**Kick-off memo: wired arcade fight stick**

Players of fighting games want the controls of an arcade cabinet at home and at tournaments. We need a USB fight stick for use on a desk or the lap: a ball-top lever under the left hand, eight action buttons under the right, and somewhere to lay both wrists. We plan 30,000 a year.

**Controls**
- Lever: eight directions. The ball stops within 9 mm of centre on each axis, registers by 6 mm, and needs 1.5 to 4 N to register.
- Action buttons: 2.5 to 3.5 mm of stroke.
- Seven system keys, turbo and mute lamps, and a two-finger touchpad that clicks anywhere on its face within 0.6 mm, at 1 to 2.5 N.
- Settings that stay put: lever mode (three), platform (three), system-key lock (two).

**Must fit**
- Standard 30 mm snap-in arcade buttons.
- A 35 mm ball with an M6 thread, which the player can change without opening the case.
- The standard 84 x 40 mm lever fixing pattern.
- USB type A, 4.75 to 5.25 V, at most 500 mA.
- A four-pole 3.5 mm headset plug.

**Size and mass**
- At most 430 mm wide, 270 mm deep and 130 mm high, lever included, cord excluded.
- 2.0 to 2.5 kg. It must neither slide nor tip on a desk under 10 N sideways at the ball.
- At least 2.4 m of cord, stowed within the stick for carrying.

**Loads to survive**
- 100 N sideways on the ball.
- 100 N down on any action button.
- 100 N on the top surface, from leaning wrists.
- 60 N pull on the cord.

**Environment:** dry indoor use.

Processes and suppliers are open.

# The design

**Where the hands push**

The ball sets the hardest load. Its centre will stand about 55 mm above the lever's pivot, so 100 N sideways is 100 x 55 = 5.5 Nm, and something must stop it at the end of travel. The buttons take 100 N downward in the middle of a wide deck full of holes. The wrists lean on the front edge. In play the forces are only a few newtons, but the stick must not walk about.

I settle on a case 384 mm wide and 242 mm deep, with the deck 56.5 mm above the desk. The lever is at the left, the buttons at the right, the system controls along the rear and a sloped wrist rest in front. The ball's top comes to 117 mm.

At 30,000 a year the case can be injection moulded. I consider a folded steel pan as the base. At the brief's full footprint in 1.2 mm sheet it weighs 430 x 270 x 1.2 mm x 7.85 g/cm³ = 1.1 kg, so it would supply the ballast. But the screw posts, the button supports, the cord channel and the hatch's stops would all become added pieces. Two ABS shells with walls of about 3 mm give me those in the mouldings, and a flat steel weight supplies the mass. The weight is 3 mm thick and about 0.82 kg. Without it the 2.25 kg stick would be 1.43 kg, well short of 2 kg.

The hollow under the wrist rest becomes the cord's tunnel, open at both cut front corners. A 2.7 m cord of 4 mm diameter folds into about eight lengths, and the tunnel is some 40 mm wide at the seam. The cord's moulded relief has a 7 mm neck held in the tunnel's rear partition, with 11 mm square shoulders on either side and a buttress at each side of the seat.

**A deck with eight large holes**

The closest buttons stand 36.8 mm apart. With 30.1 mm holes that leaves ABS webs only 6.7 mm wide. I could thicken the deck, but the buttons snap over 3 mm. Instead a 1.5 mm steel plate lies against its underside. Its holes are 32.5 mm, so that the buttons' barbs pass and catch on the deck, and its webs are 4.3 mm. Comparing E x width x thickness³, the steel web is about seven times as stiff as the plastic one. Three posts of the lower shell stand under the plate between the buttons and take the blow to the floor.

The same plate carries the lever. There, and at its far end, it steps down 7.5 mm onto six screw bosses under the deck. The lever's M4 screws enter extruded collars, which give 2.9 mm of thread in 1.5 mm sheet. At worst, across the short side of the pattern, the overturning moment puts 5,500 / 40 = 138 N on a pair of screws. The plate is stamped, bent and tapped in one die, then zinc plated.

**The lever and its stop**

A steel shaft passes through an acetal ball pivot in a glass-filled nylon body. One compression spring presses a 14 mm seat flat against the body, and tilting the shaft rocks the seat on its rim. The spring has 1 mm wire, a 10.4 mm mean diameter and four active coils, about 2.2 N/mm. Squeezed by 5 mm it gives 11 N, so the ball begins to move at 11 x 7 / 55 = 1.4 N. With the switch added I estimate 2.3 N at the trip point.

Four bought microswitches surround an acetal actuator 27 mm across. They could serve as the stop, but 5.5 Nm acting 16 mm below the pivot is 344 N on one small plunger. So the actuator's 12 mm nose meets a polycarbonate gate instead, at about 5,500 / 24 = 230 N.

I first think of a round gate. On a diagonal it gives each axis only 4.5 degrees, which presses each switch about 1.35 mm, and the latest switch needs 1.6 mm. A square opening allows 6.3 degrees on both axes at once. The switches are then pressed about 2.0 mm, short of their 2.2 mm limit.

The shaft's worst section is the 4.6 mm relief under the ball's thread: 32 x 100 x 16.5 / (π x 4.6³) = 173 MPa. The 7 mm stem at the pivot sees 163 MPa. Cold-drawn free-cutting steel bar yields at 375 MPa or more, which covers both and the preload of a hand-tightened ball, and the shaft is turned from it.

The ball is phenolic, moulded over a turned brass insert. To change it the player turns out a bayonet cover in the underside, holds the shaft by its screwdriver slot and unscrews the ball. A loose washer on the deck covers the 22 mm lever hole.

**Buttons, keys and one long board**

Complete bought buttons are the other choice, but I mould my own housing and plunger round a bought key switch, so that I set the stroke: 3 mm, with the contact closing at 1.5 mm. The housing is polycarbonate and the plunger acetal, because they rub. A hard press bottoms in the housing, not in the switch.

For the system controls, separate small boards would need cables between them. One board 338 mm long carries the tactile switches, the slide switches and the headset jack, with places for the lamps. ABS grows more than board laminate does: over 165 mm and 30 K the difference is about 0.3 mm. So one pin locates the board near its middle, and a second pin and the screws sit in lengthwise slots. Hollow ABS keys with flanges are trapped under the deck. Clear pipes bring the lamps' light to pinholes.

The touchpad cap carries its own sensor board. Four light springs hold it up against the deck, over one tactile switch.

**Putting it together**

The lever is built on its own: shaft, pivot, body, seat, spring, actuator and clip, then the control plate, the switches and the gate. With the upper shell face down, the touchpad, keys, slider caps, light pipes and small springs drop in. The main board comes down over them and is screwed in place, followed by the lever on its plate. The buttons snap in from above. The wires are plugged in and the cord's relief is seated. The weight is screwed into the lower shell and six screws close the case. Sleeve, washer, ball, cover and rubber pads come last.

**Check against the brief**

- Size: met, 384 x 242 x 117 mm within 430 x 270 x 130 mm.
- Mass: estimated at 2.25 kg, inside the range; to be weighed.
- Staying put: tipping is met. The stick's 22 N acts at least 60 mm inside the pads' rear edge, 1.3 Nm against 1.0 Nm. Sliding needs a friction coefficient of 0.45 from the rubber; to be tested.
- Lever travel: met. It is 55 x sin 6.3° = 6.0 mm straight, and about 6.3 mm on each axis of a diagonal, where the gate is eased. Play can add 0.8 mm, which makes 7.1 mm of the 9 mm allowed.
- Registering by 6 mm: at the limit, with no margin. The switches' 0.8 to 1.6 mm tolerance becomes 2.4 to 4.9 mm at the ball, and play in the bores can add 0.8 mm. A diagonal takes up to 6.3 - 6.0 = 0.3 mm more for the same press. So the latest switch may need 4.9 + 0.3 + 0.8 = 6.0 mm. With an actuator 26 mm across it would need 6.5 mm even before play, a clear miss. The larger actuator takes a gate 0.5 x 24 / 16 = 0.75 mm tighter on each side, to spare the switches. It also brings a released lever closer to the opposite switch and touches all four plungers at rest. Whether each switch then opens again, and the latest trips by 6 mm, is to be tested. Moulding tolerances come on top: 0.1 mm at the actuator is 0.1 x 55 / 16 = 0.3 mm at the ball, which would make 6.3 mm, a miss. So before release the bores must be made closer, or a switch with a narrower trip range chosen.
- Lever force: estimated 2.3 N; to be tested.
- Eight directions: met for closing, as the gate lets both switches be pressed about 2.0 mm on a diagonal, past their latest trip point of 1.6 mm. Their opening again is part of the test above.
- Button stroke: met, 3 mm where 2.5 to 3.5 mm is asked.
- Touchpad: met at nominal sizes, with about 2.2 N and 0.25 mm in the middle. At the edges, where the cap tips, 0.1 mm of play over the switch would make it 0.63 mm at 1.3 N, a miss. So the cap's pocket is just deep enough for the sensor board to rest on the switch without play: 0.63 x 0.25 / 0.35 = 0.45 mm. The tolerances, with the switch's own travel, must still be worked out so that no cap holds its switch down or needs over 0.6 mm at an edge; the model has only the nominal sizes. Sensing two fingers is to be tested, once the sensor's circuit and firmware exist.
- System keys and settings: met, with seven keys, and slide switches of three, three and two detented positions. The two lamps have their places and light pipes but aren't in the model yet; they are to be chosen, and tested with the board's circuit.
- Standard fits: met for the 35 mm M6 ball, the 84 x 40 mm fixing, the USB plug and the headset jack. The deck's holes are 30.1 mm for the 30 mm buttons; whether other makers' snap tabs pass the steel plate is to be tested.
- Ball change with the case closed: met for access; the ball's grip on its round insert while it is unscrewed is to be tested, and if it slips the insert needs a knurl.
- Supply: a 0.5 W budget at 5 V is 100 mA; to be tested over the voltage range.
- Cord: length met, with 2.7 - 0.17 = 2.53 m outside the relief against 2.4 m. It folds into the tunnel, but nothing closes the mouths; whether it stays in when carried is to be tested. If it falls out, they must get a flap or a clip.
- 100 N on the ball: the shaft is met at 173 MPa against 375 MPa; the plastic pieces are to be tested.
- 100 N on a button: I estimate that it sinks 0.2 to 0.4 mm; to be tested.
- 100 N on the top and 60 N on the cord: to be tested.

Two more points stay open. Dry indoor use is met, with zinc on the sheet steel and nickel on the shaft, but nothing seals the deck against a spilt drink; the buyer is still to be asked whether it should be sealed. And only damping grease on the pivot and seat keeps a released lever from swinging through onto the opposite switch, which also has to be tested; if it trips that switch, a stiffer grease must be found.

design.py (build123d, millimetres) builds the pieces and their assembly, and ends with product, the parts list, where each made piece names the folder of its shop programs. Its other words: bodies: what moves as one, the first standing still; joins: how the copies of a body hold; joints: a tree, each at 0 in the pose drawn; lifts_off: kept on by its weight, or free to be pulled out; stops: copies that meet at the end of a range; couples: gears, screws, belts and cables; followers: pushed along until they touch; springs: their two ends; cables: drawn only; order: each copy with the way it comes from, and how far; show: about six seconds of the product at work; seat: steadied by a rider; carries: the load of its use; yearly: how many are made in a year; spec: the ratings, loads, sizes and flows of such a product; turn: leaves its place by turning. Part 1 of 2:

FILE: design.py
"""Wired arcade fight stick. The player sits at -x; the lever is at +y, to the player's left."""
from math import atan, cos, degrees, radians, tan

from build123d import *


# Case
WALL = 3
BOTTOM, SEAM, SHOULDER, DECK = 3, 26, 47, 56.5  # heights of the underside, the seam, the foot of the bevels and the deck
CEILING, FLOOR = DECK - WALL, BOTTOM + WALL
HALF_DEPTH, SHOULDER_X, CREASE_X, REAR_X, MOUTH_X = 121, 120.5, -89, 116, -75.7
NOSE_Y, MOUTH_Y, REAR_Y = 182, 192, 182  # half lengths at the seam
DECK_CREASE, DECK_REAR, REST_NOSE = (CREASE_X, 187.5, DECK), (REAR_X, 172.5, DECK), (-SHOULDER_X, 175.5, SHOULDER)
CORNER_R = 5
BASE_TOP = [(-117.8, 180), (MOUTH_X, MOUTH_Y), (HALF_DEPTH, REAR_Y)]  # half outlines of the lower shell
BASE_FOOT = [(-102.5, 172.5), (MOUTH_X, 173), (96, 173)]
BASE_WALL = 3.8  # measured level through the sloping walls
PARTITION, RIB = 1.4, 1.6
REBATE, TONGUE = (1.4, 2.2), (1.6, 2)  # inset and height at the seam
RIPPLE_PITCH, RIPPLE_DEPTH = 7, 0.25  # diagonal grip texture of the wrist rest
FRONT_ROW, PLATE_ROW, REAR_ROW, POST_Y = -62, -20, 70, 160  # lines of the ribs and bosses
POSTS = [(x, y) for x in (FRONT_ROW, REAR_ROW) for y in (-POST_Y, 0, POST_Y)]  # case screws
POST_Z, WELL_D = 37.5, 7.6
MOUNT_Z, BOSS_D, PILOT_D = 46, 6, 2.3  # bosses for plate and board
CORD_Y, CORD_NECK = 145, 7
LIP_H, LIP_RIBS, LIP_PITCH = 3, 6, 50  # the tongue behind the front lip, and the ribs that stand on it
PAD_X, PAD_ROWS, PAD_SIZE = -4, (-134, -45, 45, 134), (190, 36)

# Controls on the deck
LEVER_AT, LEVER_HOLE = (29.5, 89), 22
ROWS, COLUMN_PITCH, FIRST_COLUMN = [(17.3, -52.5), (57.3, -60)], 36.8, (-14, 34.5)
BUTTONS = [at for x, y in ROWS for at in [(x + FIRST_COLUMN[0], y + FIRST_COLUMN[1])] + [(x, y - i * COLUMN_PITCH) for i in range(3)]]
BUTTON_HOLE, RIM_D, RIM_H, PLUNGER_D, PLUNGER_H, STROKE = 30.1, 33, 3, 25, 7.3, 3  # 30 mm arcade button
CUP_DEPTH, CUP_FLOOR, HOOK_Z, TAB_W, TAB_ROOT = 19, 1.6, -12, 7, -16  # from the deck
LEG_END, LEG_ROOT, LEG_W, STEM_Z, TAB_Z = CUP_FLOOR - CUP_DEPTH + STROKE, -2, 6, -7, -30
WIDEST_Z, PLUNGER_PLAY, SLIT = -0.6, 0.18, 1.2  # below WIDEST_Z the plunger's skirt has the taper of its bore
PLUNGER_FLAT, SCAR_WINDOW = 0.25, (2.8, STROKE + 2)  # the plunger's moulding gate lies in a flat, and its scar runs in a window of the housing
BUTTON_TURN = Rot(0, 0, -40)  # the snap tabs face the gaps between the buttons, where fingers reach them
KEY_X, KEY_PITCH, KEY_W, KEY_PLAY = 100.3, 20, 10, 0.2
KEYS = [(KEY_X, 44 - i * KEY_PITCH) for i in range(5)]
OPTIONS_AT, OPTIONS_D, OPTIONS_DISH, OPTIONS_H = (KEY_X, 109), 18, 22, 1.5
HOME_AT, HOME_D, HOME_DISH, HOME_H = (KEY_X, 65.5), 12, 19, 2.2
LAMPS, LAMP_D = [(109.7, KEYS[i][1]) for i in (1, 3)], 1.2
SLOT_X, SLIDER, SLIDER_H, SLIDER_STEP = 94.7, (7, 6), 4, 2
SLIDE_H, SLIDE_LEVER = 4.5, 4  # slide switch
SLIDERS = [(-56.8 - 13.5 * i, ways, setting) for i, (ways, setting) in enumerate([(3, 2), (3, 2), (2, 0)])]  # mode, platform, lock
TOUCH_AT, TOUCH_SIZE, TOUCH_RECESS, TOUCH_H = (97.3, -131), (29.5, 53), (35, 62), 1.3
FLANGE, EAR_L, TACT_H, CLICK = 1.2, 12, 9.5, 0.25
FLANGE_Z, TACT_Z, KEY_ROOF = -WALL - 0.3 - FLANGE, MOUNT_Z + TACT_H - DECK, -0.5  # from the deck
TOUCH_PLAY, TOUCH_LEG, TOUCH_LEG_AT = 0, 5, (14.3, 22)  # no play over the switch, or the edges click too late; legs that guide the springs and stop a hard press
TOUCH_LEGS = [(i * TOUCH_LEG_AT[0], j * TOUCH_LEG_AT[1]) for i in (-1, 1) for j in (-1, 1)]
TOUCH_SPRINGS = [(TOUCH_AT[0] + x, TOUCH_AT[1] + y) for x, y in TOUCH_LEGS]
TOUCH_SPRING_D, TOUCH_WIRE, TOUCH_SPRING_L, TOUCH_FREE = 2.8, 0.2, DECK + FLANGE_Z - MOUNT_Z, 7  # they hold the cap's flange against the deck

# Lever; heights from the pivot's centre
PLATE_T = 1.5
PIVOT_Z = MOUNT_Z - PLATE_T
BALL_D, BALL_Z, BALL_FLAT = 35, 55, 16.5
SLEEVE_D, DUST_D, DUST_HOLE, DUST_T, DUST_Z = 12.2, 38, 13, 1, DECK + 0.25
THROW = 6.3  # degrees each way, 6.0 mm at the ball
SHAFT_D, STEM_D, THREAD_D, THREAD_L, RELIEF_D, RELIEF_W = 9, 7, 6, 10, 4.6, 2  # M6 ball thread
SHAFT_END, COLLAR_Z, NECK_Z, DRIVER_SLOT = -35, 4, BALL_Z - BALL_FLAT, 1.5
CLIP_Z, CLIP_T, GROOVE_D, GROOVE_W = -30.5, 0.7, 5, 0.8  # DIN 6799 size 5
INSERT_D, INSERT_L, INSERT_HOLE, INSERT_GROOVE = 10, 21, 16, (12, 15, 8)  # groove from, to, diameter
PIVOT_R, BORE_R, SEAT_Z, SEAT_D, SEAT_T, LIFT = 7, 3.6, -7, 14, 1.5, 2.5  # pivot and seat run in damping grease; the seat stops a pull on the ball after LIFT
ACTUATOR_D, NOSE_D = 27, 12  # presses a switch 2.0, straight and on a diagonal
SPRING_D, SPRING_WIRE, SPRING_L, SPRING_FREE = 11.4, 1, 11, 16
SPRING_Z = SEAT_Z - SEAT_T - SPRING_L
BODY_T, BODY_SIZE, BODY_FIXINGS = 2.5, (68, 97), (40, 84)  # standard 84 x 40 lever fixing
MICRO_Z, MICRO_T, MICRO_AT, MICRO_HOLE = -16, 10.3, (-6.3, -24.2), (11.1, -5.15)  # V3 microswitch to its data sheet: plunger 6.3 from the middle, trips at 0.8 to 1.6 of its 2.2
MICRO_REACH, GATE_Z, PIN_L = -MICRO_Z - MICRO_T / 2, MICRO_Z - MICRO_T / 2, 4
MICRO_REST = 0.1  # at rest the actuator holds all four plungers in by about this
GATE_W, GATE_T, GATE_WELL, GATE_LAND = BODY_SIZE[0], 3, 3, 4
GATE_EASE, GATE_CROWN = 0.25, 20  # toward its corners the gate lets the round actuator go further
MICRO_PIN = (MICRO_AT[0] + MICRO_HOLE[0], MICRO_AT[1] + MICRO_HOLE[1])  # a 3 mm pin locates the plunger's end
MICRO_SCREW = (MICRO_AT[0] - MICRO_HOLE[0], MICRO_AT[1] - MICRO_HOLE[1])
MICRO_TABS = [((-9, -15.95, MICRO_T / 2), (0, -1, 0)), ((21.9, -1.5, MICRO_T / 2), (1, 0, 0))]  # tips of the common and the normally open tab
QUARTERS = [Rot(0, 0, 90 * i) for i in range(4)]

# Plates, boards and cover
PLATE_BOX, PLATE_R, PLATE_NOTCH = (-18, -169, 77, 145), 6, (64, -151)  # the notch clears a case screw's boss
FIELD, RISE, BEND_R = (-156, 16), CEILING - MOUNT_Z, 1.5  # between these the plate steps up and lies against the deck, under the buttons
LEVER_RIBS = (25, CORD_Y - CORD_NECK)
CROSS_RIBS = [(y, REAR_ROW) for y in (-POST_Y, *LEVER_RIBS, POST_Y)] + [(-72, PLATE_ROW)]  # y, and the x at which each ends
PLATE_SCREWS = [(x, y) for x in (PLATE_BOX[0] + 7, REAR_ROW) for y in LEVER_RIBS] + [(x, PLATE_BOX[1] + 7) for x in (PLATE_BOX[0] + 7, PLATE_NOTCH[0] - 7)]
LEVER_SCREWS = [(LEVER_AT[0] + i * BODY_FIXINGS[0] / 2, LEVER_AT[1] + j * BODY_FIXINGS[1] / 2) for i in (-1, 1) for j in (-1, 1)]
LEVER_THREAD, COLLAR_H, WASHER_T = 4, 1.4, 1  # M4 in extruded collars
PLATE_HOLES = [(at, d) for places, d in ((PLATE_SCREWS, 3.6), (BUTTONS, 32.5), ([LEVER_AT], 18.5), ([POSTS[4]], 9)) for at in places]  # the buttons' barbs pass and catch on the deck
SUPPORTS, SUPPORT_D = [(21.3, -30.8), (37.3, -74.6), (37.3, -111.4)], 12  # posts that carry the plate between the buttons
WEIGHT_BOX, WEIGHT_T, WEIGHT_Z, WEIGHT_COLUMNS = (-40, -148, 88, 148), 3, 11.5, (-28, REAR_ROW)
WEIGHT_SCREWS = [(x, y) for x in WEIGHT_COLUMNS for y in PAD_ROWS]
WEIGHT_HOLES = [(at, d) for places, d in ((WEIGHT_SCREWS, 3.6), (SUPPORTS, SUPPORT_D + 2), ([LEVER_AT], 56), ([POSTS[4]], 16)) for at in places]
COVER_D, COVER_T, HATCH_D, LUG_W, LUG_R = 46, 1.5, 36, 8, 20.5
COVER_FLAT = 0.5  # the moulding gate lies in it
DETENT_R, DETENT_ANGLE, DETENT_ARM = 21.5, 45, 35  # the cover's pip, and the degrees of rim that carry it
BOARD_BOX, BOARD_T = (79, -170, 115, 168), 1.6
BOARD_Z = MOUNT_Z - BOARD_T
BOARD_SCREWS = [(110.3, y) for y in (138, 80, 44, 4, -36, -95)] + [(84, y) for y in (162, 116, -58, -95)] + [(97, -165)]
BOARD_PINS, PIN_D = [(87, 0), (84, -165)], 2.4  # the first locates the board; the second and all screws sit in slots along it
BOARD_SLOTS = [(at, (3.3, 4.5)) for at in BOARD_SCREWS] + [(at, (PIN_D + 0.2, PIN_D + play)) for at, play in zip(BOARD_PINS, (0.2, 1.4))]
PLUGS = {"buttons": (83, -30), "lever": (83, 89), "usb": (83, 140), "touch": (83, -131)}
JACK_AT, JACK_AXIS, JACK_TAB = (118.7, 150), BOARD_Z - 2.5, 9  # 3.5 mm four-pole jack on a tab of the board, its nose flush with the rear wall
PORT_D, PORT_W = 5.6, 11  # the hole round the nose is half in each shell
JACK_TAGS, JACK_PEGS = [(2.3, 3.2), (2.3, 6.2), (2.3, 10.2), (-2.3, 11.3)], [(0, 1.6), (0, 8.6)]  # across the jack and back from its face
JACK_HOLES = [((-back, -across), d) for places, d in ((JACK_TAGS, 1.6), (JACK_PEGS, 1.2)) for across, back in places]
SENSOR_SIZE, SENSOR_T, SENSOR_PLUG, SENSOR_Z = (25.4, 48.8), 0.8, (0, 19), TACT_Z + TOUCH_PLAY
SENSOR_BOND = 0.1  # acrylic transfer adhesive between board and cap
TOUCH_ROOF = SENSOR_Z + SENSOR_T + SENSOR_BOND
LEAD_AT, LEAD_HOLE = (TOUCH_AT[0], TOUCH_AT[1] + SENSOR_PLUG[1]), 9  # the touchpad's lead passes through the main board

UP, DOWN = (Align.CENTER, Align.CENTER, Align.MIN), (Align.CENTER, Align.CENTER, Align.MAX)
CUT = Mode.SUBTRACT


def turned(*profile):
    """A solid of revolution about Z from (radius, height) corners."""
    with BuildPart() as solid:
        with BuildSketch(Plane.XZ):
            Polygon(*profile, align=None)
        revolve(axis=Axis.Z)
    return solid.part


def facet(*corners):
    """The plane through three corners of the case, looking outward."""
    a, b, c = map(Vector, corners)
    normal = (b - a).cross(c - a)
    return Plane(a, z_dir=normal if normal.dot(a - Vector(0, 0, SEAM)) > 0 else -normal)


FRONT, REST, REAR_BEVEL, REAR = [facet((x, 0, z), (x, 1, z), (to_x, 0, to_z)) for x, z, to_x, to_z in (
    (-HALF_DEPTH, SEAM, -SHOULDER_X, SHOULDER), (-SHOULDER_X, SHOULDER, CREASE_X, DECK),
    (REAR_X, DECK, SHOULDER_X, SHOULDER), (SHOULDER_X, SHOULDER, HALF_DEPTH, SEAM))]
END, END_BEVEL, CUT_CORNER, REST_BEVEL = [[facet(*[(x, side * y, z) for x, y, z in corners]) for side in (-1, 1)] for corners in (
    [(MOUTH_X, MOUTH_Y, SEAM), (HALF_DEPTH, REAR_Y, SEAM), (HALF_DEPTH, REAR_Y - 0.5, SHOULDER)],
    [DECK_CREASE, DECK_REAR, (REAR_X, REAR_Y, SHOULDER - 1)],
    [(-HALF_DEPTH, NOSE_Y, SEAM), (-SHOULDER_X, 178, SHOULDER), (CREASE_X, 190, CEILING)],
    [DECK_CREASE, REST_NOSE, (CREASE_X, 189.5, DECK - 2)])]


def partition_face(x, lean):
    return Plane((x, 0, SEAM), z_dir=(1, 0, tan(radians(lean))))


def faceted(planes, inset, corner=0):
    """What lies inside the planes between seam and deck, smaller by inset, with its rear corners rounded."""
    with BuildPart() as form:
        with Locations((0, 0, SEAM)):
            Box(300, 500, DECK - SEAM - inset, align=UP)
        for plane in planes:
            split(bisect_by=plane.offset(-inset), keep=Keep.BOTTOM)
        if corner:
            fillet([e for e in form.edges() if e.center().X > 0 and e.bounding_box().size.Z > 1], corner - inset)
    return form.part


def hood(inset=0):
    """The upper shell's form: its walls, cut by its bevels."""
    with BuildPart() as form:
        add(faceted([REST, REAR_BEVEL, *END_BEVEL, *REST_BEVEL], inset, CORNER_R - 1))
        fillet(form.edges().filter_by_position(Axis.Z, SEAM + 1, DECK), 0.8)
        add(faceted([FRONT, REAR, *END, *CUT_CORNER], inset, CORNER_R), mode=Mode.INTERSECT)
    return form.part


def upper_tunnel():
    """The cord's tunnel under the wrist rest."""
    with BuildPart() as tunnel:  # it runs through to a like mouth at the left end
        add(faceted([FRONT, REST], WALL))
        split(bisect_by=partition_face(MOUTH_X, 1.5), keep=Keep.BOTTOM)
        roof = tunnel.edges().filter_by(Axis.Y).filter_by_position(Axis.Z, SEAM + 1, DECK).sort_by(Axis.X)
        fillet(roof[-1], 4)
        fillet(roof[0], 1.5)
    return tunnel.part


def base_outline(z, inset=0):
    """The lower shell's outline at height z."""
    part = (z - BOTTOM) / (SEAM - BOTTOM)
    half = [(x + (to_x - x) * part, y + (to_y - y) * part) for (x, y), (to_x, to_y) in zip(BASE_FOOT, BASE_TOP)]
    with BuildSketch() as outline:
        Polygon(*[(x, -y) for x, y in half], *half[::-1], align=None)
        if inset:
            offset(amount=-inset, kind=Kind.INTERSECTION)
        fillet(outline.vertices().group_by(Axis.X)[-1], CORNER_R + 3 * (1 - part) - inset)
    return Pos(0, 0, z) * outline.sketch


def tub(z=BOTTOM, inset=0):
    """The sloping form from height z to the seam, smaller by inset."""
    return loft([base_outline(z, inset), base_outline(SEAM, inset)], ruled=True, mode=Mode.PRIVATE)


def lower_tunnel():
    (top_x, _), (foot_x, _) = BASE_TOP[0], BASE_FOOT[0]
    with BuildPart() as tunnel:
        with BuildSketch(Plane.XZ) as section:
            Polygon((top_x + 3, SEAM), (foot_x + 1.5, FLOOR), (MOUTH_X - 2, FLOOR), (MOUTH_X, SEAM), align=None)
            fillet(section.vertices().group_by(Axis.Y)[0], 1)
        extrude(amount=250, both=True)
    return tunnel.part


def seam_band(inset, high):
    """A band inside the rim of the main room: the rebate above, the tongue below."""
    with BuildPart() as band:
        extrude(base_outline(SEAM, inset), high, dir=(0, 0, 1))
        extrude(base_outline(SEAM, BASE_WALL - 0.5), high, dir=(0, 0, 1), mode=CUT)
        split(bisect_by=Plane.YZ.offset(MOUTH_X + inset + 1))
    return band.part


def slot_size(ways):
    return SLIDER[0] + SLIDER_STEP * (ways - 1) + 1, SLIDER[1] + 2 * KEY_PLAY


def slider_middle(y, ways):
    return SLOT_X + slot_size(ways)[0] / 2, y


def slide_holes(ways):
    """A slide switch's pins, then the two legs of its frame, as (place, hole)."""
    return [((SLIDER_STEP * (i - ways / 2), 0), 0.9) for i in range(ways + 1)] + [((side * (ways + 2.1), 0), 1.5) for side in (-1, 1)]


def port_block(x0, x1, wide, top):
    """A block on the seam behind the jack, with the lean of the rear wall."""
    with BuildPart() as block:
        with BuildSketch(Plane.XY.offset(SEAM)):
            with Locations(((x0 + x1) / 2, JACK_AT[1])):
                Rectangle(x1 - x0, wide)
        extrude(amount=top - SEAM, taper=degrees(atan((HALF_DEPTH - SHOULDER_X) / (SHOULDER - SEAM))))
    return block.part


def port_hole():
    return Pos(*JACK_AT, JACK_AXIS) * Cylinder(PORT_D / 2, 6, rotation=(0, 90, 0), mode=Mode.PRIVATE)


def jack_port():
    """The notch in which the jack and the board's tab come up from the seam."""
    x = JACK_AT[0]
    return port_block(x - 4, x + 5, PORT_W, JACK_AXIS) + port_block(x - 4, x + 0.8, PORT_W, MOUNT_Z + 0.4) + port_hole()


def ripples():
    """Shallow vees across the wrist rest, at 45 degrees."""
    with BuildPart() as grip:
        with BuildSketch(Plane.XZ):
            with GridLocations(RIPPLE_PITCH * cos(radians(45)), 0, 56, 1):
                Polygon((-2.3, 0.05), (0, -RIPPLE_DEPTH), (2.3, 0.05), align=None)
        extrude(amount=160, both=True)
        Box(2 * REST_NOSE[1] - 3, 30, 2, rotation=(0, 0, 45), mode=Mode.INTERSECT)
    middle = ((CREASE_X - SHOULDER_X) / 2, 0, (SHOULDER + DECK) / 2)
    return Plane(middle, x_dir=(0, -1, 0), z_dir=REST.z_dir) * Rot(0, 0, -45) * grip.part

def make_upper_shell():
    with BuildPart() as shell:
        add(hood())
        add(split(hood(WALL), partition_face(MOUTH_X + PARTITION, -0.5), mode=Mode.PRIVATE), mode=CUT)
        add(upper_tunnel(), mode=CUT)
        add(seam_band(*REBATE), mode=CUT)
        add(ripples(), mode=CUT)

        with BuildSketch(Plane.XY.offset(CEILING)):  # ribs and bosses under the deck
            for x, start in ((FRONT_ROW, -POST_Y), (PLATE_ROW, -POST_Y), (REAR_ROW, LEVER_RIBS[0])):
                with Locations((x, start)):
                    Rectangle(RIB, POST_Y - start, align=(Align.CENTER, Align.MIN))
        extrude(amount=CEILING - MOUNT_Z, dir=(0, 0, -1), taper=0.5)
        with BuildSketch(Plane.XY.offset(CEILING)):
            for y, end in CROSS_RIBS:
                with Locations((end, y)):
                    Rectangle(end - MOUTH_X - 0.5, RIB, align=(Align.MAX, Align.CENTER))
        extrude(amount=CEILING - MOUNT_Z, dir=(0, 0, -1), taper=0.5)
        with BuildSketch(Plane.XY.offset(CEILING)):  # buttresses beside the strain relief
            with Locations((MOUTH_X + 0.5, CORD_Y)):
                with GridLocations(0, 2 * CORD_NECK, 1, 2):
                    Rectangle(8, RIB, align=(Align.MIN, Align.CENTER))
        extrude(amount=CEILING - SEAM, dir=(0, 0, -1), taper=0.5)
        with BuildSketch(Plane.XY.offset(SHOULDER - 1)):  # ribs that carry the wrist rest on the lower shell
            with Locations((BASE_TOP[0][0] + 1, 0)):
                with GridLocations(0, LIP_PITCH, 1, LIP_RIBS):
                    Rectangle(4, RIB)
        extrude(amount=SHOULDER - 1 - SEAM - LIP_H, dir=(0, 0, -1), taper=0.5)
        for places, z, across, pilot in ((POSTS, POST_Z, 7, 2.8), (PLATE_SCREWS + BOARD_SCREWS, MOUNT_Z, BOSS_D, PILOT_D)):
            with Locations(*[(x, y, z) for x, y in places]):
                Cone(across / 2 - 0.1, across / 2 + 0.1, CEILING - z, align=UP)
                Cone(pilot / 2, pilot / 2 - 0.01 * (CEILING - z + 1), CEILING - z + 1, align=UP, mode=CUT)
        with Locations(*[(x, y, BOARD_Z) for x, y in BOARD_PINS]):  # they enter the board before its levers meet the slider caps
            Cone(PIN_D / 2 - 0.02, PIN_D / 2 + 0.08, CEILING - BOARD_Z, align=UP)
            Cone(0.7, PIN_D / 2 - 0.02, 5, align=DOWN)
        with Locations((KEY_X, KEYS[2][1], CEILING)):
            with GridLocations(KEY_W + 2, KEY_PITCH, 2, len(KEYS) + 1):
                Box(RIB, KEY_PITCH - EAR_L - 2 * KEY_PLAY, 3, align=DOWN)  # guides for the keys' ears

        with BuildSketch(Plane.XY.offset(DECK)):
            with Locations(BUTTONS):
                Circle(BUTTON_HOLE / 2)
            for at, across in ((LEVER_AT, LEVER_HOLE), (OPTIONS_AT, OPTIONS_D), (HOME_AT, HOME_D)):
                with Locations(at):
                    Circle(across / 2)
            with Locations(KEYS[2]):
                RectangleRounded(KEY_W, len(KEYS) * KEY_PITCH, 3)
            for y, ways, _ in SLIDERS:
                with Locations(slider_middle(y, ways)):
                    RectangleRounded(*slot_size(ways), 0.4)
            with Locations(TOUCH_AT):
                RectangleRounded(*TOUCH_SIZE, 1.5)
        extrude(amount=-WALL, mode=CUT)
        with Locations(*[(x, y, CEILING) for x, y in LAMPS]):
            Cone(LAMP_D / 2 + 0.4, LAMP_D / 2, WALL, align=UP, mode=CUT)
        for at, across, dish in ((OPTIONS_AT, OPTIONS_D, OPTIONS_DISH), (HOME_AT, HOME_D, HOME_DISH)):
            with Locations((*at, DECK)):
                add(turned((0, 0), (dish / 2, 0), (dish / 2, -0.6), (across / 2, -1.2), (0, -1.2)), mode=CUT)
        with BuildSketch(Plane.XY.offset(DECK)):
            with Locations(TOUCH_AT):
                RectangleRounded(*TOUCH_RECESS, 1)
        extrude(amount=-0.8, mode=CUT)
        add(jack_port(), mode=CUT)
        with Locations((MOUTH_X, CORD_Y, SEAM)):  # seat of the strain relief
            Box(6, CORD_NECK + 0.2, CORD_NECK + 0.1, align=UP, mode=CUT)
    return shell.part


def weight_nest():
    """Ribs that carry the weight, and a buttressed fence round it."""
    x0, y0, x1, y1 = WEIGHT_BOX
    middle, high = ((x0 + x1) / 2, (y0 + y1) / 2), WEIGHT_Z + WEIGHT_T - FLOOR
    with BuildPart() as nest:
        with BuildSketch(Plane.XY.offset(FLOOR)):
            with Locations(middle):
                Rectangle(x1 - x0 + 2 * RIB + 1.4, y1 - y0 + 2 * RIB + 1.4)
        extrude(amount=high, taper=1)
        with BuildSketch(Plane.XY.offset(FLOOR)):
            with Locations(middle):
                Rectangle(x1 - x0 + 0.8, y1 - y0 + 0.8)
        pocket = extrude(amount=high, taper=-1, mode=CUT)
        for places, size in (([(x, 0) for x in WEIGHT_COLUMNS], (RIB, 2 * MOUTH_Y)), ([((MOUTH_X + HALF_DEPTH) / 2, y) for y in PAD_ROWS], (HALF_DEPTH - MOUTH_X - 1, RIB))):
            with BuildSketch(Plane.XY.offset(FLOOR)):
                with Locations(places):
                    Rectangle(*size)
            extrude(amount=high, taper=1)
        add(split(pocket, Plane.XY.offset(WEIGHT_Z), mode=Mode.PRIVATE), mode=CUT)
        add(tub(FLOOR - 1, BASE_WALL - 1), mode=Mode.INTERSECT)
    return nest.part


def make_lower_shell():
    with BuildPart() as shell:
        add(tub())
        fillet(shell.edges().group_by(Axis.Z)[0], 3)
        add(split(tub(FLOOR, BASE_WALL), partition_face(MOUTH_X + PARTITION, 0.5), mode=Mode.PRIVATE), mode=CUT)
        add(lower_tunnel(), mode=CUT)
        add(seam_band(*TONGUE))
        with Locations((BASE_TOP[0][0] + 1, 0, SEAM)):
            Box(1.6, 2 * BASE_TOP[0][1] - 2, LIP_H, align=UP)
        add(port_block(JACK_AT[0] + 0.1, HALF_DEPTH, PORT_W - 0.3, JACK_AXIS - 0.1) - port_hole())  # closes the jack's notch
        add(weight_nest())
        with Locations(*[(x, y, FLOOR) for x, y in WEIGHT_SCREWS]):
            Cone(BOSS_D / 2 + 0.3, BOSS_D / 2 + 0.2, WEIGHT_Z - FLOOR, align=UP)
        with Locations(*[(x, y, WEIGHT_Z) for x, y in WEIGHT_SCREWS]):
            Cone(PILOT_D / 2 - 0.07, PILOT_D / 2, WEIGHT_Z - BOTTOM - 1.4, align=DOWN, mode=CUT)
        with Locations(*[(x, y, FLOOR) for x, y in SUPPORTS]):
            Cone(SUPPORT_D / 2, SUPPORT_D / 2 - 0.45, CEILING - PLATE_T - FLOOR, align=UP)
            Cone(SUPPORT_D / 2 - 2, SUPPORT_D / 2 - 1.55, CEILING - PLATE_T - FLOOR, align=UP, mode=CUT)
        with Locations(*[(x, y, FLOOR) for x, y in POSTS]):
            Cone(WELL_D / 2 + 2.4, WELL_D / 2 + 1.9, POST_Z - FLOOR, align=UP)
        with Locations(*[(x, y, BOTTOM) for x, y in POSTS]):
            Cone(WELL_D / 2 + 0.5, WELL_D / 2, POST_Z - FLOOR, align=UP, mode=CUT)
            Cylinder(1.95, POST_Z, align=UP, mode=CUT)
        with Locations((*LEVER_AT, BOTTOM)):  # bayonet seat of the access cover
            Cylinder(COVER_D / 2 + 0.2, COVER_T + 0.2, align=UP, mode=CUT)
            Cylinder(HATCH_D / 2 + 0.2, WALL, align=UP, mode=CUT)
            Box(2 * LUG_R + 0.8, LUG_W + 0.8, WALL, align=UP, mode=CUT)
            with PolarLocations(DETENT_R, 2, DETENT_ANGLE):
                Cylinder(1.1, WALL, align=UP, mode=CUT)
        with BuildSketch(Plane.XY.offset(FLOOR)):  # the lugs turn one way only, up to these stops
            with Locations([Pos(LEVER_AT) * turn * Pos(LUG_W / 2 + 0.1, LUG_W / 2 + 0.4) for turn in QUARTERS[::2]]):
                Rectangle(LUG_R, LUG_R, align=Align.MIN)
            with Locations(LEVER_AT):
                Circle(HATCH_D / 2 + 0.2 + RIB, mode=Mode.INTERSECT)
                Circle(HATCH_D / 2 + 0.2, mode=CUT)
        extrude(amount=COVER_T)
    return shell.part


def cover_lugs(z, high):
    with BuildPart() as lugs:
        with BuildSketch(Plane.XY.offset(z)):
            Circle(LUG_R)
            Rectangle(LUG_W, COVER_D, mode=Mode.INTERSECT)
            Circle(HATCH_D / 2, mode=CUT)
        extrude(amount=high)
    return lugs.part


def make_access_cover():
    with BuildPart() as cover:
        Cylinder(COVER_D / 2, COVER_T, align=UP)
        split(bisect_by=Plane.YZ.offset(COVER_D / 2 - COVER_FLAT), keep=Keep.BOTTOM)  # keeps the gate's scar off the seat
        add(cover_lugs(0, COVER_T), mode=CUT)  # windows under the lugs
        add(cover_lugs(WALL, COVER_T))
        with BuildSketch(Plane.XY.offset(COVER_T)):
            Circle(HATCH_D / 2)
            Circle(HATCH_D / 2 - COVER_T, mode=CUT)
        extrude(amount=WALL)
        with BuildSketch():
            SlotOverall(16, 2.4)  # for a coin
            SlotArc(CenterArc((0, 0), DETENT_R - 2, DETENT_ANGLE - DETENT_ARM, DETENT_ARM + 6, mode=Mode.PRIVATE), 1.2)  # frees the detent's arm
            with PolarLocations(DETENT_R, 1, DETENT_ANGLE + 6):
                Rectangle(4.4, 1.4)
        extrude(amount=COVER_T, mode=CUT)
        with Locations((0, 0, COVER_T)):
            with PolarLocations(DETENT_R, 1, DETENT_ANGLE):
                Cone(1.25, 0.35, 0.9, align=UP)
    return cover.part


def flat(box, corner, thickness, holes=()):
    """A plate from (x0, y0, x1, y1), with holes (place, diameter)."""
    x0, y0, x1, y1 = box
    with BuildPart() as plate:
        with BuildSketch():
            with Locations(((x0 + x1) / 2, (y0 + y1) / 2)):
                RectangleRounded(x1 - x0, y1 - y0, corner)
            for at, across in holes:
                with Locations(at):
                    Circle(across / 2, mode=CUT)
        extrude(amount=thickness)
    return plate.part


def centred(size):
    return -size[0] / 2, -size[1] / 2, size[0] / 2, size[1] / 2


def make_control_plate():
    (x0, y0, x1, y1), (start, end), (notch_x, notch_y), t = PLATE_BOX, FIELD, PLATE_NOTCH, PLATE_T
    with BuildPart() as plate:
        with BuildSketch(Plane.YZ) as section:
            Polygon((y0, 0), (start + t, 0), (start + t, RISE), (end - t, RISE), (end - t, 0), (y1, 0),
                    (y1, t), (end, t), (end, RISE + t), (start, RISE + t), (start, t), (y0, t), align=None)
            for heights, radius in (((t, RISE), BEND_R), ((0, RISE + t), BEND_R + t)):
                fillet([v for v in section.vertices() if y0 + 1 < v.X < y1 - 1 and round(v.Y, 2) in heights], radius)
        extrude(amount=x1, both=True)
        with Locations(*[(x, y, t) for x, y in LEVER_SCREWS]):
            Cylinder((LEVER_THREAD + t) / 2, COLLAR_H, align=UP)
        with BuildSketch() as outline:
            Polygon((x0, y0), (notch_x, y0), (notch_x, notch_y), (x1, notch_y), (x1, y1), (x0, y1), align=None)
            fillet(outline.vertices().group_by(Axis.Y)[1], BEND_R)
            fillet(outline.vertices().group_by(Axis.Y)[0] + outline.vertices().group_by(Axis.Y)[-1], PLATE_R)
            for at, across in PLATE_HOLES + [(at, LEVER_THREAD) for at in LEVER_SCREWS]:
                with Locations(at):
                    Circle(across / 2, mode=CUT)
        extrude(amount=RISE + t, mode=Mode.INTERSECT)
    return plate.part


def make_base_weight():
    return flat(WEIGHT_BOX, PLATE_R, WEIGHT_T, WEIGHT_HOLES)


def make_pad():
    return flat(centred(PAD_SIZE), PLATE_R, BOTTOM)


def make_main_board():
    x0, y0, x1, y1 = BOARD_BOX
    parts = [(JACK_AT, JACK_HOLES)] + [(slider_middle(y, ways), slide_holes(ways)) for y, ways, _ in SLIDERS]
    pins = [(Vector(at) + Vector(pin), d) for at, holes in parts for pin, d in holes]
    with BuildPart() as board:
        with BuildSketch() as outline:
            with Locations((x0, y0)):
                Rectangle(x1 - x0, y1 - y0, align=Align.MIN)
            with Locations(JACK_AT):
                Rectangle(JACK_TAB, JACK_TAB, align=(Align.MAX, Align.CENTER))
            fillet(outline.vertices(), 1)
            for at, size in BOARD_SLOTS:
                with Locations(at):
                    SlotOverall(size[1], size[0], 90, mode=CUT) if size[1] > size[0] else Circle(size[0] / 2, mode=CUT)
            for at, across in [(LEAD_AT, LEAD_HOLE)] + pins:
                with Locations(at):
                    Circle(across / 2, mode=CUT)
        extrude(amount=BOARD_T)
    return board.part


def make_sensor_board():
    return flat(centred(SENSOR_SIZE), 2, SENSOR_T)


# Lever

def make_lever_body():
    reach, skirt_w = MICRO_REACH, -2 * MICRO_PIN[1]
    with BuildPart() as body:
        add(Pos(0, 0, -BODY_T) * flat(centred(BODY_SIZE), 4, BODY_T))
        Cone(8.9, 9.1, -SEAT_Z, align=DOWN)  # the spring seat rocks on its lower face
        Cone(9.1, 9, LIFT, align=UP)  # keeps the pivot from climbing out of its socket
        with BuildSketch(Plane.XY.offset(-BODY_T)):
            RectangleRounded(skirt_w + RIB, skirt_w + RIB, 3)
        skirt = extrude(amount=reach - BODY_T, dir=(0, 0, -1), taper=0.5, mode=Mode.PRIVATE)
        with BuildSketch(Plane.XY.offset(-BODY_T)):
            RectangleRounded(skirt_w - RIB, skirt_w - RIB, 3 - RIB)
        add(skirt - extrude(amount=reach - BODY_T, dir=(0, 0, -1), taper=-0.5, mode=Mode.PRIVATE))
        with Locations(*[turn * Pos(*MICRO_SCREW, -reach) for turn in QUARTERS]):
            Cone(BOSS_D / 2, BOSS_D / 2 + 0.2, reach - 1, align=UP)
            Cone(PILOT_D / 2 + 0.1, PILOT_D / 2, reach - 1.2, align=UP, mode=CUT)
        with Locations(*[turn * Pos(*MICRO_PIN, -reach) for turn in QUARTERS]):
            Cone(2.5, 2.7, reach - 1, align=UP)
            Cone(1.45, 1.5, PIN_L, align=DOWN)
        with Locations(*[turn * Pos(MICRO_PIN) for turn in QUARTERS]):
            Cone(1.1, 1.3, reach - 2, align=DOWN, mode=CUT)
        Sphere(PIVOT_R + 0.1, mode=CUT)
        Cone(PIVOT_R + 0.1, PIVOT_R + 0.15, LIFT, align=UP, mode=CUT)
        Hole(5.3)
        with GridLocations(*BODY_FIXINGS, 2, 2):
            Hole(2.25)
    return body.part


def make_shaft():
    r, stem, thread, top = SHAFT_D / 2, STEM_D / 2, THREAD_D / 2, NECK_Z + THREAD_L
    with BuildPart() as shaft:
        add(turned((0, SHAFT_END), (stem - 0.5, SHAFT_END), (stem, SHAFT_END + 0.5), (stem, COLLAR_Z), (r, COLLAR_Z), (r, NECK_Z),
                   (RELIEF_D / 2, NECK_Z), (RELIEF_D / 2, NECK_Z + RELIEF_W), (thread, NECK_Z + RELIEF_W), (thread, top - 0.8), (thread - 0.8, top), (0.75, top), (0, top - 1.3)))
        with BuildSketch(Plane.XY.offset(CLIP_Z - CLIP_T)):
            Circle(stem)
            Circle(GROOVE_D / 2, mode=CUT)
        extrude(amount=GROOVE_W, mode=CUT)
        with Locations((0, 0, SHAFT_END)):
            Box(2 * STEM_D, DRIVER_SLOT, DRIVER_SLOT, align=UP, mode=CUT)
    return shaft.part


def make_pivot():
    with BuildPart() as pivot:
        Sphere(PIVOT_R)
        split(bisect_by=Plane.XY.offset(COLLAR_Z), keep=Keep.BOTTOM)
        split(bisect_by=Plane.XY.offset(-5))
        split(bisect_by=Plane.YZ.offset(PIVOT_R - 0.4), keep=Keep.BOTTOM)  # keeps the gate's scar off the socket
        Hole(BORE_R)
    return pivot.part


def make_spring_seat():
    hub, end = SPRING_D / 2 - SPRING_WIRE - 0.1, LIFT - SEAT_T - SPRING_L
    return turned((BORE_R, 0), (SEAT_D / 2, 0), (SEAT_D / 2, -SEAT_T), (hub, -SEAT_T), (hub - 0.1, end), (BORE_R + 0.09, end))


def make_spring(outer=SPRING_D, wire=SPRING_WIRE, long=SPRING_L):
    return turned((outer / 2 - wire, 0), (outer / 2, 0), (outer / 2, long), (outer / 2 - wire, long))


def make_actuator():
    cup, nose, top, foot = ACTUATOR_D / 2, NOSE_D / 2, MICRO_Z + 2.5, SPRING_Z - 2
    return turned((cup + 0.05, top), (cup - 0.05, foot), (nose + 0.05, foot), (nose - 0.05, CLIP_Z), (BORE_R + 0.1, CLIP_Z), (BORE_R, SPRING_Z), (cup - 1.55, SPRING_Z), (cup - 1.45, top))


def make_gate():
    opening, well = 2 * ((GATE_WELL - GATE_Z) * tan(radians(THROW)) + NOSE_D / 2 / cos(radians(THROW))), ACTUATOR_D / 2
    with BuildPart() as gate:
        with BuildSketch():
            RectangleRounded(GATE_W, GATE_W, 4)
        extrude(amount=GATE_T, dir=(0, 0, -1), taper=2)
        Cone(well + 2, well + 6, GATE_WELL + GATE_LAND, align=DOWN)
        Cone(well, well + 2, GATE_WELL, align=DOWN, mode=CUT)  # room for the tilted actuator
        with BuildSketch(Plane.XY.offset(-GATE_WELL)):
            RectangleRounded(opening + 2 * GATE_EASE, opening + 2 * GATE_EASE, NOSE_D / 2 - 1)
        square = extrude(amount=GATE_LAND, dir=(0, 0, -1), taper=-THROW, mode=Mode.PRIVATE)
        crown = Cone(GATE_CROWN - GATE_LAND * tan(radians(THROW)), GATE_CROWN, GATE_LAND, align=DOWN, mode=Mode.PRIVATE)
        add(square - [turn * Pos(opening / 2 + GATE_CROWN, 0, -GATE_WELL) * crown for turn in QUARTERS], mode=CUT)
        with Locations(*[turn * Pos(MICRO_SCREW) for turn in QUARTERS]):
            Hole(1.55)
        with Locations(*[turn * Pos(MICRO_PIN) for turn in QUARTERS]):
            Cone(1.5, 1.45, PIN_L, align=UP)  # key the gate to the switches
    return gate.part


def make_sleeve():
    r, top = SLEEVE_D / 2, NECK_Z - 0.2
    return turned((r - 1.15, COLLAR_Z), (r + 0.1, COLLAR_Z), (r - 0.25, top), (r - 1.5, top))


def make_dust_washer():
    return turned((DUST_HOLE / 2, 0), (DUST_D / 2, 0), (DUST_D / 2, DUST_T), (DUST_HOLE / 2, DUST_T))


def make_ball_insert():
    r, (start, end, groove), core = INSERT_D / 2, INSERT_GROOVE, THREAD_D / 2 - 0.5
    return turned((THREAD_D / 2, 0), (r, 0), (r, start), (groove / 2, start), (groove / 2, end), (r, end), (r, INSERT_L), (0, INSERT_L),
                  (0, INSERT_HOLE + core / tan(radians(59))), (core, INSERT_HOLE), (core, THREAD_L + 2), (THREAD_D / 2, THREAD_L + 2))

def make_ball():
    with BuildPart() as ball:
        Sphere(BALL_D / 2)
        split(bisect_by=Plane.XY.offset(-BALL_FLAT))
        with Locations((0, 0, -BALL_FLAT)):
            add(make_ball_insert(), mode=CUT)
            Cylinder(THREAD_D / 2, INSERT_L, align=UP, mode=CUT)
    return ball.part


# Buttons and keys; z = 0 is the deck

def cup_bore():
    r = PLUNGER_D / 2 + PLUNGER_PLAY
    return turned((0, RIM_H), (r, RIM_H), (r - 0.19, CUP_FLOOR - CUP_DEPTH), (0, CUP_FLOOR - CUP_DEPTH))


def make_button_housing():
    r, catch = BUTTON_HOLE / 2 - 0.1, -WALL - 0.2
    with BuildPart() as housing:
        Cylinder(RIM_D / 2, RIM_H, align=UP)
        fillet(housing.edges().group_by(Axis.Z)[-1], RIM_H - 0.3)
        Cone(r - 0.2, r, CUP_DEPTH, align=DOWN)
        add(turned((r - 1, catch), (r + 0.7, catch), (r + 0.7, catch - 0.6), (r - 0.2, catch - 5), (r - 1, catch - 5)) & Box(40, TAB_W, 40, mode=Mode.PRIVATE))
        add(cup_bore(), mode=CUT)
        with BuildSketch(Plane.YZ):  # slots that free the two snap tabs
            with Locations((0, TAB_ROOT)):
                Rectangle(TAB_W + 2 * SLIT, catch + 1.2 - TAB_ROOT, align=(Align.CENTER, Align.MIN))
                Rectangle(TAB_W, catch - TAB_ROOT, align=(Align.CENTER, Align.MIN), mode=CUT)
            Rectangle(*SCAR_WINDOW, align=(Align.CENTER, Align.MAX))  # on both sides, so that the plunger goes in either way round
        extrude(amount=20, both=True, mode=CUT)
        with BuildSketch(Plane.XY.offset(HOOK_Z)):  # slots for the plunger's hooks
            with GridLocations(0, PLUNGER_D + 4, 1, 2):
                Rectangle(LEG_W + 0.4, 5.4)
        extrude(amount=CUP_DEPTH, dir=(0, 0, -1), taper=-0.6, mode=CUT)
        Box(12.2, 12.2, 2 * CUP_DEPTH, mode=CUT)  # seat of the switch
    return housing.part


def plunger_bore():
    r, roof = PLUNGER_D / 2, PLUNGER_H - 2
    return turned((0, roof), (4, roof), (r - 1.65, roof - 0.9), (r - 1.45, LEG_END), (0, LEG_END))


def make_button_plunger():
    r, roof = PLUNGER_D / 2, PLUNGER_H - 2
    with BuildPart() as plunger:
        with BuildSketch(Plane.XZ) as section:
            with BuildLine():
                Polyline((0, PLUNGER_H), (0, LEG_END), (r - 0.13, LEG_END), (r, WIDEST_Z), (r - 0.06, PLUNGER_H - 1.3))
                TangentArc((0, PLUNGER_H), (r - 0.06, PLUNGER_H - 1.3), tangent=(1, 0))
            make_face()
            fillet(section.vertices().sort_by(Axis.Y)[-2], 1.2)
        revolve(axis=Axis.Z)
        add(turned((r - 1, HOOK_Z), (r + 0.6, HOOK_Z), (r + 0.6, HOOK_Z - 0.5), (r - 0.3, LEG_END), (r - 1, LEG_END)) & Box(LEG_W, 40, 40, mode=Mode.PRIVATE))  # hooks
        add(plunger_bore(), mode=CUT)
        with BuildSketch(Plane.XZ):  # slits that free the hooks' legs
            with Locations((0, LEG_ROOT)):
                with GridLocations(LEG_W + SLIT, 0, 2, 1):
                    Rectangle(SLIT, LEG_ROOT - LEG_END, align=(Align.CENTER, Align.MAX))
        extrude(amount=20, both=True, mode=CUT)
        with BuildSketch(Plane.YZ):  # notches into which the housing's tabs give way
            with Locations((0, LEG_END)):
                Trapezoid(TAB_W + 2, LEG_ROOT - LEG_END, 89, align=(Align.CENTER, Align.MIN))
        extrude(amount=20, both=True, mode=CUT)
        with Locations((r, 0, WIDEST_Z)):  # keeps the gate's scar off the bore
            Box(2 * PLUNGER_FLAT, TAB_W, WIDEST_Z - LEG_ROOT, align=DOWN, mode=CUT)
        add(turned((1.7, roof), (3.2, roof), (3.05, STEM_Z), (2, STEM_Z), (2, STEM_Z + 3), (1.85, STEM_Z + 3)))  # socket for the switch's stem
    return plunger.part


def key_stub():
    """The hollow stub on which a key stands on its switch."""
    return turned((0.9, KEY_ROOF), (1.8, KEY_ROOF), (1.75, TACT_Z), (0.95, TACT_Z))


def make_light_pipe():
    """It stands on the board over the lamp, and its frosted tip fills the pinhole."""
    tip, shoulder, top = LAMP_D / 2 - 0.05, CEILING - MOUNT_Z - 0.1, DECK - MOUNT_Z - 0.1
    return turned((0, 1.3), (1.5, 1.3), (1.6, 0), (2.7, 0), (2.6, 2.3), (1.5, 2.6), (1.4, shoulder), (tip + 0.35, shoulder), (tip, top), (0, top))


def make_round_key(hole, high):
    r = hole / 2 - KEY_PLAY
    with BuildPart() as key:
        with BuildSketch(Plane.XZ) as section:
            with BuildLine():
                Polyline((0, high), (0, KEY_ROOF), (3, KEY_ROOF), (r - 1.3, KEY_ROOF - 0.4), (r - 1.2, FLANGE_Z), (r + 1.4, FLANGE_Z), (r + 1.4, FLANGE_Z + FLANGE), (r, FLANGE_Z + FLANGE), (r - 0.08, high - 0.9))
                TangentArc((0, high), (r - 0.08, high - 0.9), tangent=(1, 0))
            make_face()
            fillet(section.vertices().sort_by(Axis.Y)[-2], 0.6)
        revolve(axis=Axis.Z)
        add(key_stub())
    return key.part


def make_options_button():
    return make_round_key(OPTIONS_D, OPTIONS_H)


def make_home_button():
    return make_round_key(HOME_D, HOME_H)


def make_mini_key(end_radius=0.6):
    wide, long, crown = KEY_W - 2 * KEY_PLAY, KEY_PITCH - 2 * KEY_PLAY, 20
    with BuildPart() as key:
        with BuildSketch(Plane.XY.offset(FLANGE_Z)) as plan:
            Rectangle(wide, long)
            fillet(plan.vertices().group_by(Axis.Y)[0], 0.6)
            fillet(plan.vertices().group_by(Axis.Y)[-1], end_radius)
        extrude(amount=6, taper=1)
        with Locations((0, 0, 1 - crown)):
            Cylinder(crown, KEY_PITCH, rotation=(90, 0, 0), mode=Mode.INTERSECT)
        fillet(key.faces().sort_by(Axis.Z)[-1].edges(), 0.4)
        with Locations((0, 0, FLANGE_Z)):
            Box(wide + 3, EAR_L, FLANGE, align=UP)  # ears
        with BuildSketch(Plane.XY.offset(FLANGE_Z)):
            RectangleRounded(wide - 2.6, long - 2.6, 1.6)
        extrude(amount=KEY_ROOF - FLANGE_Z, taper=1, mode=CUT)
        add(key_stub())
    return key.part


def make_end_key():
    return make_mini_key(2.8)


def make_slider_cap():
    foot, socket, funnel = MOUNT_Z + SLIDE_H - DECK, 1.3, 1.2
    with BuildPart() as cap:
        with BuildSketch(Plane.XY.offset(FLANGE_Z)):
            RectangleRounded(*SLIDER, 0.6)
        extrude(amount=SLIDER_H - FLANGE_Z, taper=0.6)
        fillet(cap.edges().group_by(Axis.Z)[-1], 0.4)
        with BuildSketch(Plane.XY.offset(FLANGE_Z)):  # meets the slot's ends before the switch's lever is loaded
            RectangleRounded(slot_size(1)[0] - 0.2, SLIDER[1] - 1, 0.6)
        extrude(amount=-FLANGE_Z - WALL / 2)
        with Locations((0, 0, FLANGE_Z)):
            Box(16, 10, FLANGE, align=UP)  # shutter
            Box(*SLIDER, FLANGE_Z - foot, align=DOWN)
        with BuildSketch(Plane.XZ):  # a funnel leads the switch's 2 x 1.5 lever into its socket
            with Locations((0, foot)):
                Trapezoid(2 * (socket + funnel), funnel, 45, align=(Align.CENTER, Align.MIN))
                Rectangle(2 * socket, SLIDE_LEVER + 0.3, align=(Align.CENTER, Align.MIN))
                Rectangle(1.2, SLIDER_H - foot - 1.8, align=(Align.CENTER, Align.MIN))
        extrude(amount=1.5, both=True, mode=CUT)
    return cap.part


def make_touchpad_cap():
    wide, long = (size - 2 * KEY_PLAY for size in TOUCH_SIZE)
    with BuildPart() as cap:
        with BuildSketch(Plane.XY.offset(FLANGE_Z)):
            RectangleRounded(wide, long, 1.4)
        extrude(amount=TOUCH_H - FLANGE_Z, taper=0.6)
        chamfer(cap.edges().group_by(Axis.Z)[-1], 0.8)
        add(Pos(0, 0, FLANGE_Z) * flat(centred((wide + 2.4, long + 2.4)), 2, -WALL - FLANGE_Z))
        with BuildSketch(Plane.XY.offset(FLANGE_Z)):
            RectangleRounded(wide - 3, long - 3, 1)
        extrude(amount=TOUCH_ROOF - FLANGE_Z, taper=1, mode=CUT)
        with Locations(*[(x, y, FLANGE_Z) for x, y in TOUCH_LEGS]):
            Cone(0.9, 1.05, TOUCH_LEG, align=DOWN)
    return cap.part


# Bought parts

def make_screw(d, length, head_d, head_h):
    with BuildPart() as screw:
        add(turned((0, -length), (0.3 * d, -length), (d / 2, 0.3 * d - length), (d / 2, 0), (head_d / 2, 0), (head_d / 2, 0.55 * head_h), (0.33 * head_d, head_h), (0, head_h)))
        for turn in QUARTERS[:2]:
            with Locations(Pos(0, 0, head_h) * turn):
                Box(d, d / 4, head_h / 2, align=DOWN, mode=CUT)
    return screw.part


def make_washer():
    return turned((2.15, 0), (6, 0), (6, WASHER_T), (2.15, WASHER_T))


def make_clip():
    with BuildPart() as clip:
        with BuildSketch():
            Circle(5.5)
            Circle(GROOVE_D / 2, mode=CUT)
            Rectangle(6, 4.1, align=(Align.MIN, Align.CENTER), mode=CUT)
        extrude(amount=CLIP_T)
    return clip.part


def make_microswitch():
    mid = MICRO_T / 2
    with BuildPart() as body:
        Box(27.8, 15.9, MICRO_T, align=UP)
        fillet(body.edges().filter_by(Axis.Z), 1)
        with Locations(MICRO_HOLE, (-MICRO_HOLE[0], -MICRO_HOLE[1])):
            Hole(1.55)
        with Locations((0, 0, MICRO_T)):
            Box(14, 8, 0.5, mode=CUT)
        with Locations((-MICRO_AT[0], 7.95, mid)):
            Cylinder(1.7, 12, rotation=(90, 0, 0), mode=CUT)
        with Locations((-9, -11.45, mid)):
            Box(0.5, 9, 4.8)
        with Locations((17.4, 4.5, mid), (17.4, -1.5, mid)):
            Box(9, 0.5, 4.8)
        with Locations(Location((-9, -12.95, mid), (0, 90, 0)), Location((18.9, 1.5, mid), (90, 0, 0))):
            Cylinder(0.8, 9, mode=CUT)
    return body.part


def make_microswitch_plunger():
    with BuildPart() as plunger:
        with Locations((-MICRO_AT[0], 7.75 - MICRO_REST, MICRO_T / 2)):
            Cylinder(1.6, 6, rotation=(90, 0, 0))
        fillet(plunger.edges().group_by(Axis.Y)[-1], 1)
    return plunger.part


def make_key_switch():
    floor = CUP_FLOOR - CUP_DEPTH
    with BuildPart() as body:
        with Locations((0, 0, floor)):
            Box(14, 14, STEM_Z - 4 - floor, align=UP)
            Box(12, 12, 6, align=DOWN)
        with Locations((0, 0, floor - 1)):
            Cylinder(3.05, 10, align=UP, mode=CUT)
        with BuildSketch(Plane.XZ):
            Polygon((-6.5, -CUP_DEPTH), (-6, floor - 5), (6, floor - 5), (6.5, -CUP_DEPTH), align=None)  # latches
        extrude(amount=2, both=True)
        with Locations((0, -3, TAB_Z), (0, 3, TAB_Z)):
            Box(2.8, 0.5, 8, align=UP)
    return body.part


def make_key_stem():
    return turned((0, LEG_END), (3, LEG_END), (3, STEM_Z), (1.9, STEM_Z), (1.9, STEM_Z + 2.8), (0, STEM_Z + 2.8))


def make_tact_switch():
    with BuildPart() as body:
        Box(6, 6, 3.5, align=UP)
        with GridLocations(7, 4.5, 2, 2):
            Box(2, 0.7, 0.3, align=UP)
        with Locations((0, 0, 3.5)):
            Cylinder(1.85, 2.6, mode=CUT)
    return body.part


def make_tact_button():
    return turned((0, 2.7), (1.75, 2.7), (1.75, TACT_H), (0, TACT_H))


def make_slide_switch(ways):
    run = SLIDER_STEP * (ways - 1)
    with BuildPart() as body:
        Box(6.6 + run, 4.4, SLIDE_H, align=UP)
        for at, hole in slide_holes(ways):
            with Locations(at):
                Box(*((0.6, 0.4) if hole < 1 else (0.3, 1.1)), 3.2, align=DOWN)
        with Locations((0, 0, SLIDE_H)):
            Box(2.2 + run, 1.7, 2, mode=CUT)
    return body.part


def make_slide_lever(ways):
    with BuildPart() as lever:
        with Locations((-SLIDER_STEP * (ways - 1) / 2, 0, SLIDE_H + SLIDE_LEVER)):
            Box(2, 1.5, SLIDE_LEVER + 0.95, align=DOWN)
    return lever.part


def make_jack():
    with BuildPart() as jack:
        Box(6.1, 12.1, 5, align=(Align.CENTER, Align.MIN, Align.MIN))
        chamfer(jack.edges().filter_by(Axis.Y).group_by(Axis.Z)[-1], 0.3)
        with Locations(Location((0, -2, 2.5), (90, 0, 0))):
            Cylinder(2.5, 2, align=DOWN)
            Cylinder(1.8, 14.5, align=DOWN, mode=CUT)
        with Locations(JACK_PEGS):
            Cylinder(0.55, 1, align=DOWN)
    return jack.part


def make_jack_tags():
    with BuildPart() as tags:
        with Locations(JACK_TAGS):
            Box(0.3, 1.2, 2.5, align=DOWN)
    return tags.part


def make_strain_relief():
    with BuildPart() as relief:
        Box(7, CORD_NECK + 4, CORD_NECK + 4)
        Box(2, 20, 20, mode=CUT)
        Box(2, CORD_NECK, CORD_NECK)
        with Locations(Rot(0, -90, 0)):
            Cone(3.4, 2.8, 14, align=UP)
            Cylinder(2, 30, mode=CUT)
    return relief.part


def make_usb_plug():  # USB type A, 12 x 4.5
    with BuildPart() as plug:
        Box(28, 16, 8, align=(Align.MIN, Align.CENTER, Align.CENTER))
        fillet(plug.edges().filter_by(Axis.X), 2.4)
        with Locations((34, 0, 0)):
            Box(12, 12, 4.5)
        with Locations((36, 0, 1)):
            Box(9, 11.4, 1.95, mode=CUT)
    return plug.part


# Places
PIVOT = Pos(*LEVER_AT, PIVOT_Z)
MICROS = [PIVOT * turn * Pos(*MICRO_AT, GATE_Z) for turn in QUARTERS]
TACTS = [OPTIONS_AT, HOME_AT, *KEYS, TOUCH_AT]
SLIDES = [slider_middle(y, ways) for y, ways, _ in SLIDERS]
CAPS = [(x + SLIDER_STEP * (setting - (ways - 1) / 2), y) for (x, y), (_, ways, setting) in zip(SLIDES, SLIDERS)]
RELIEF_AT = Vector(MOUTH_X + PARTITION / 2 - 0.05, CORD_Y, SEAM + CORD_NECK / 2)
USB_AT, WIRE_Z = Vector(60, 270, 4), WEIGHT_Z + WEIGHT_T + 4
FLIP = Rot(180, 0, 0)
JACK = Pos(*JACK_AT, BOARD_Z) * QUARTERS[3] * FLIP
LEVERS = [(x + SLIDER_STEP * setting, y) for (x, y), (_, _, setting) in zip(SLIDES, SLIDERS)]


def copies(piece, places, z=0, turn=Rot()):
    return [Pos(*at, z) * turn * piece for at in places]


if __name__ == "__main__":
    short_screw, end_key = make_screw(2.9, 9.5, 5.5, 2.4), make_end_key()
    micro, micro_plunger, gate_screw = make_microswitch(), make_microswitch_plunger(), make_screw(2.9, 22, 5.5, 2.4)
    assembly = Compound(children=[
        Location() * make_lower_shell(),  # Lower shell-1
        Location() * make_upper_shell(),  # Upper shell-1
        Pos(*LEVER_AT, BOTTOM) * make_access_cover(),  # Access cover-1
        *copies(make_pad(), [(PAD_X, y) for y in PAD_ROWS]),  # Pad
        Pos(0, 0, WEIGHT_Z) * make_base_weight(),  # Base weight-1
        Pos(0, 0, PIVOT_Z) * make_control_plate(),  # Control plate-1
        PIVOT * make_lever_body(),  # Lever body-1
        PIVOT * make_shaft(),  # Shaft-1
        PIVOT * make_pivot(),  # Pivot-1
        PIVOT * Pos(0, 0, SEAT_Z) * make_spring_seat(),  # Spring seat-1
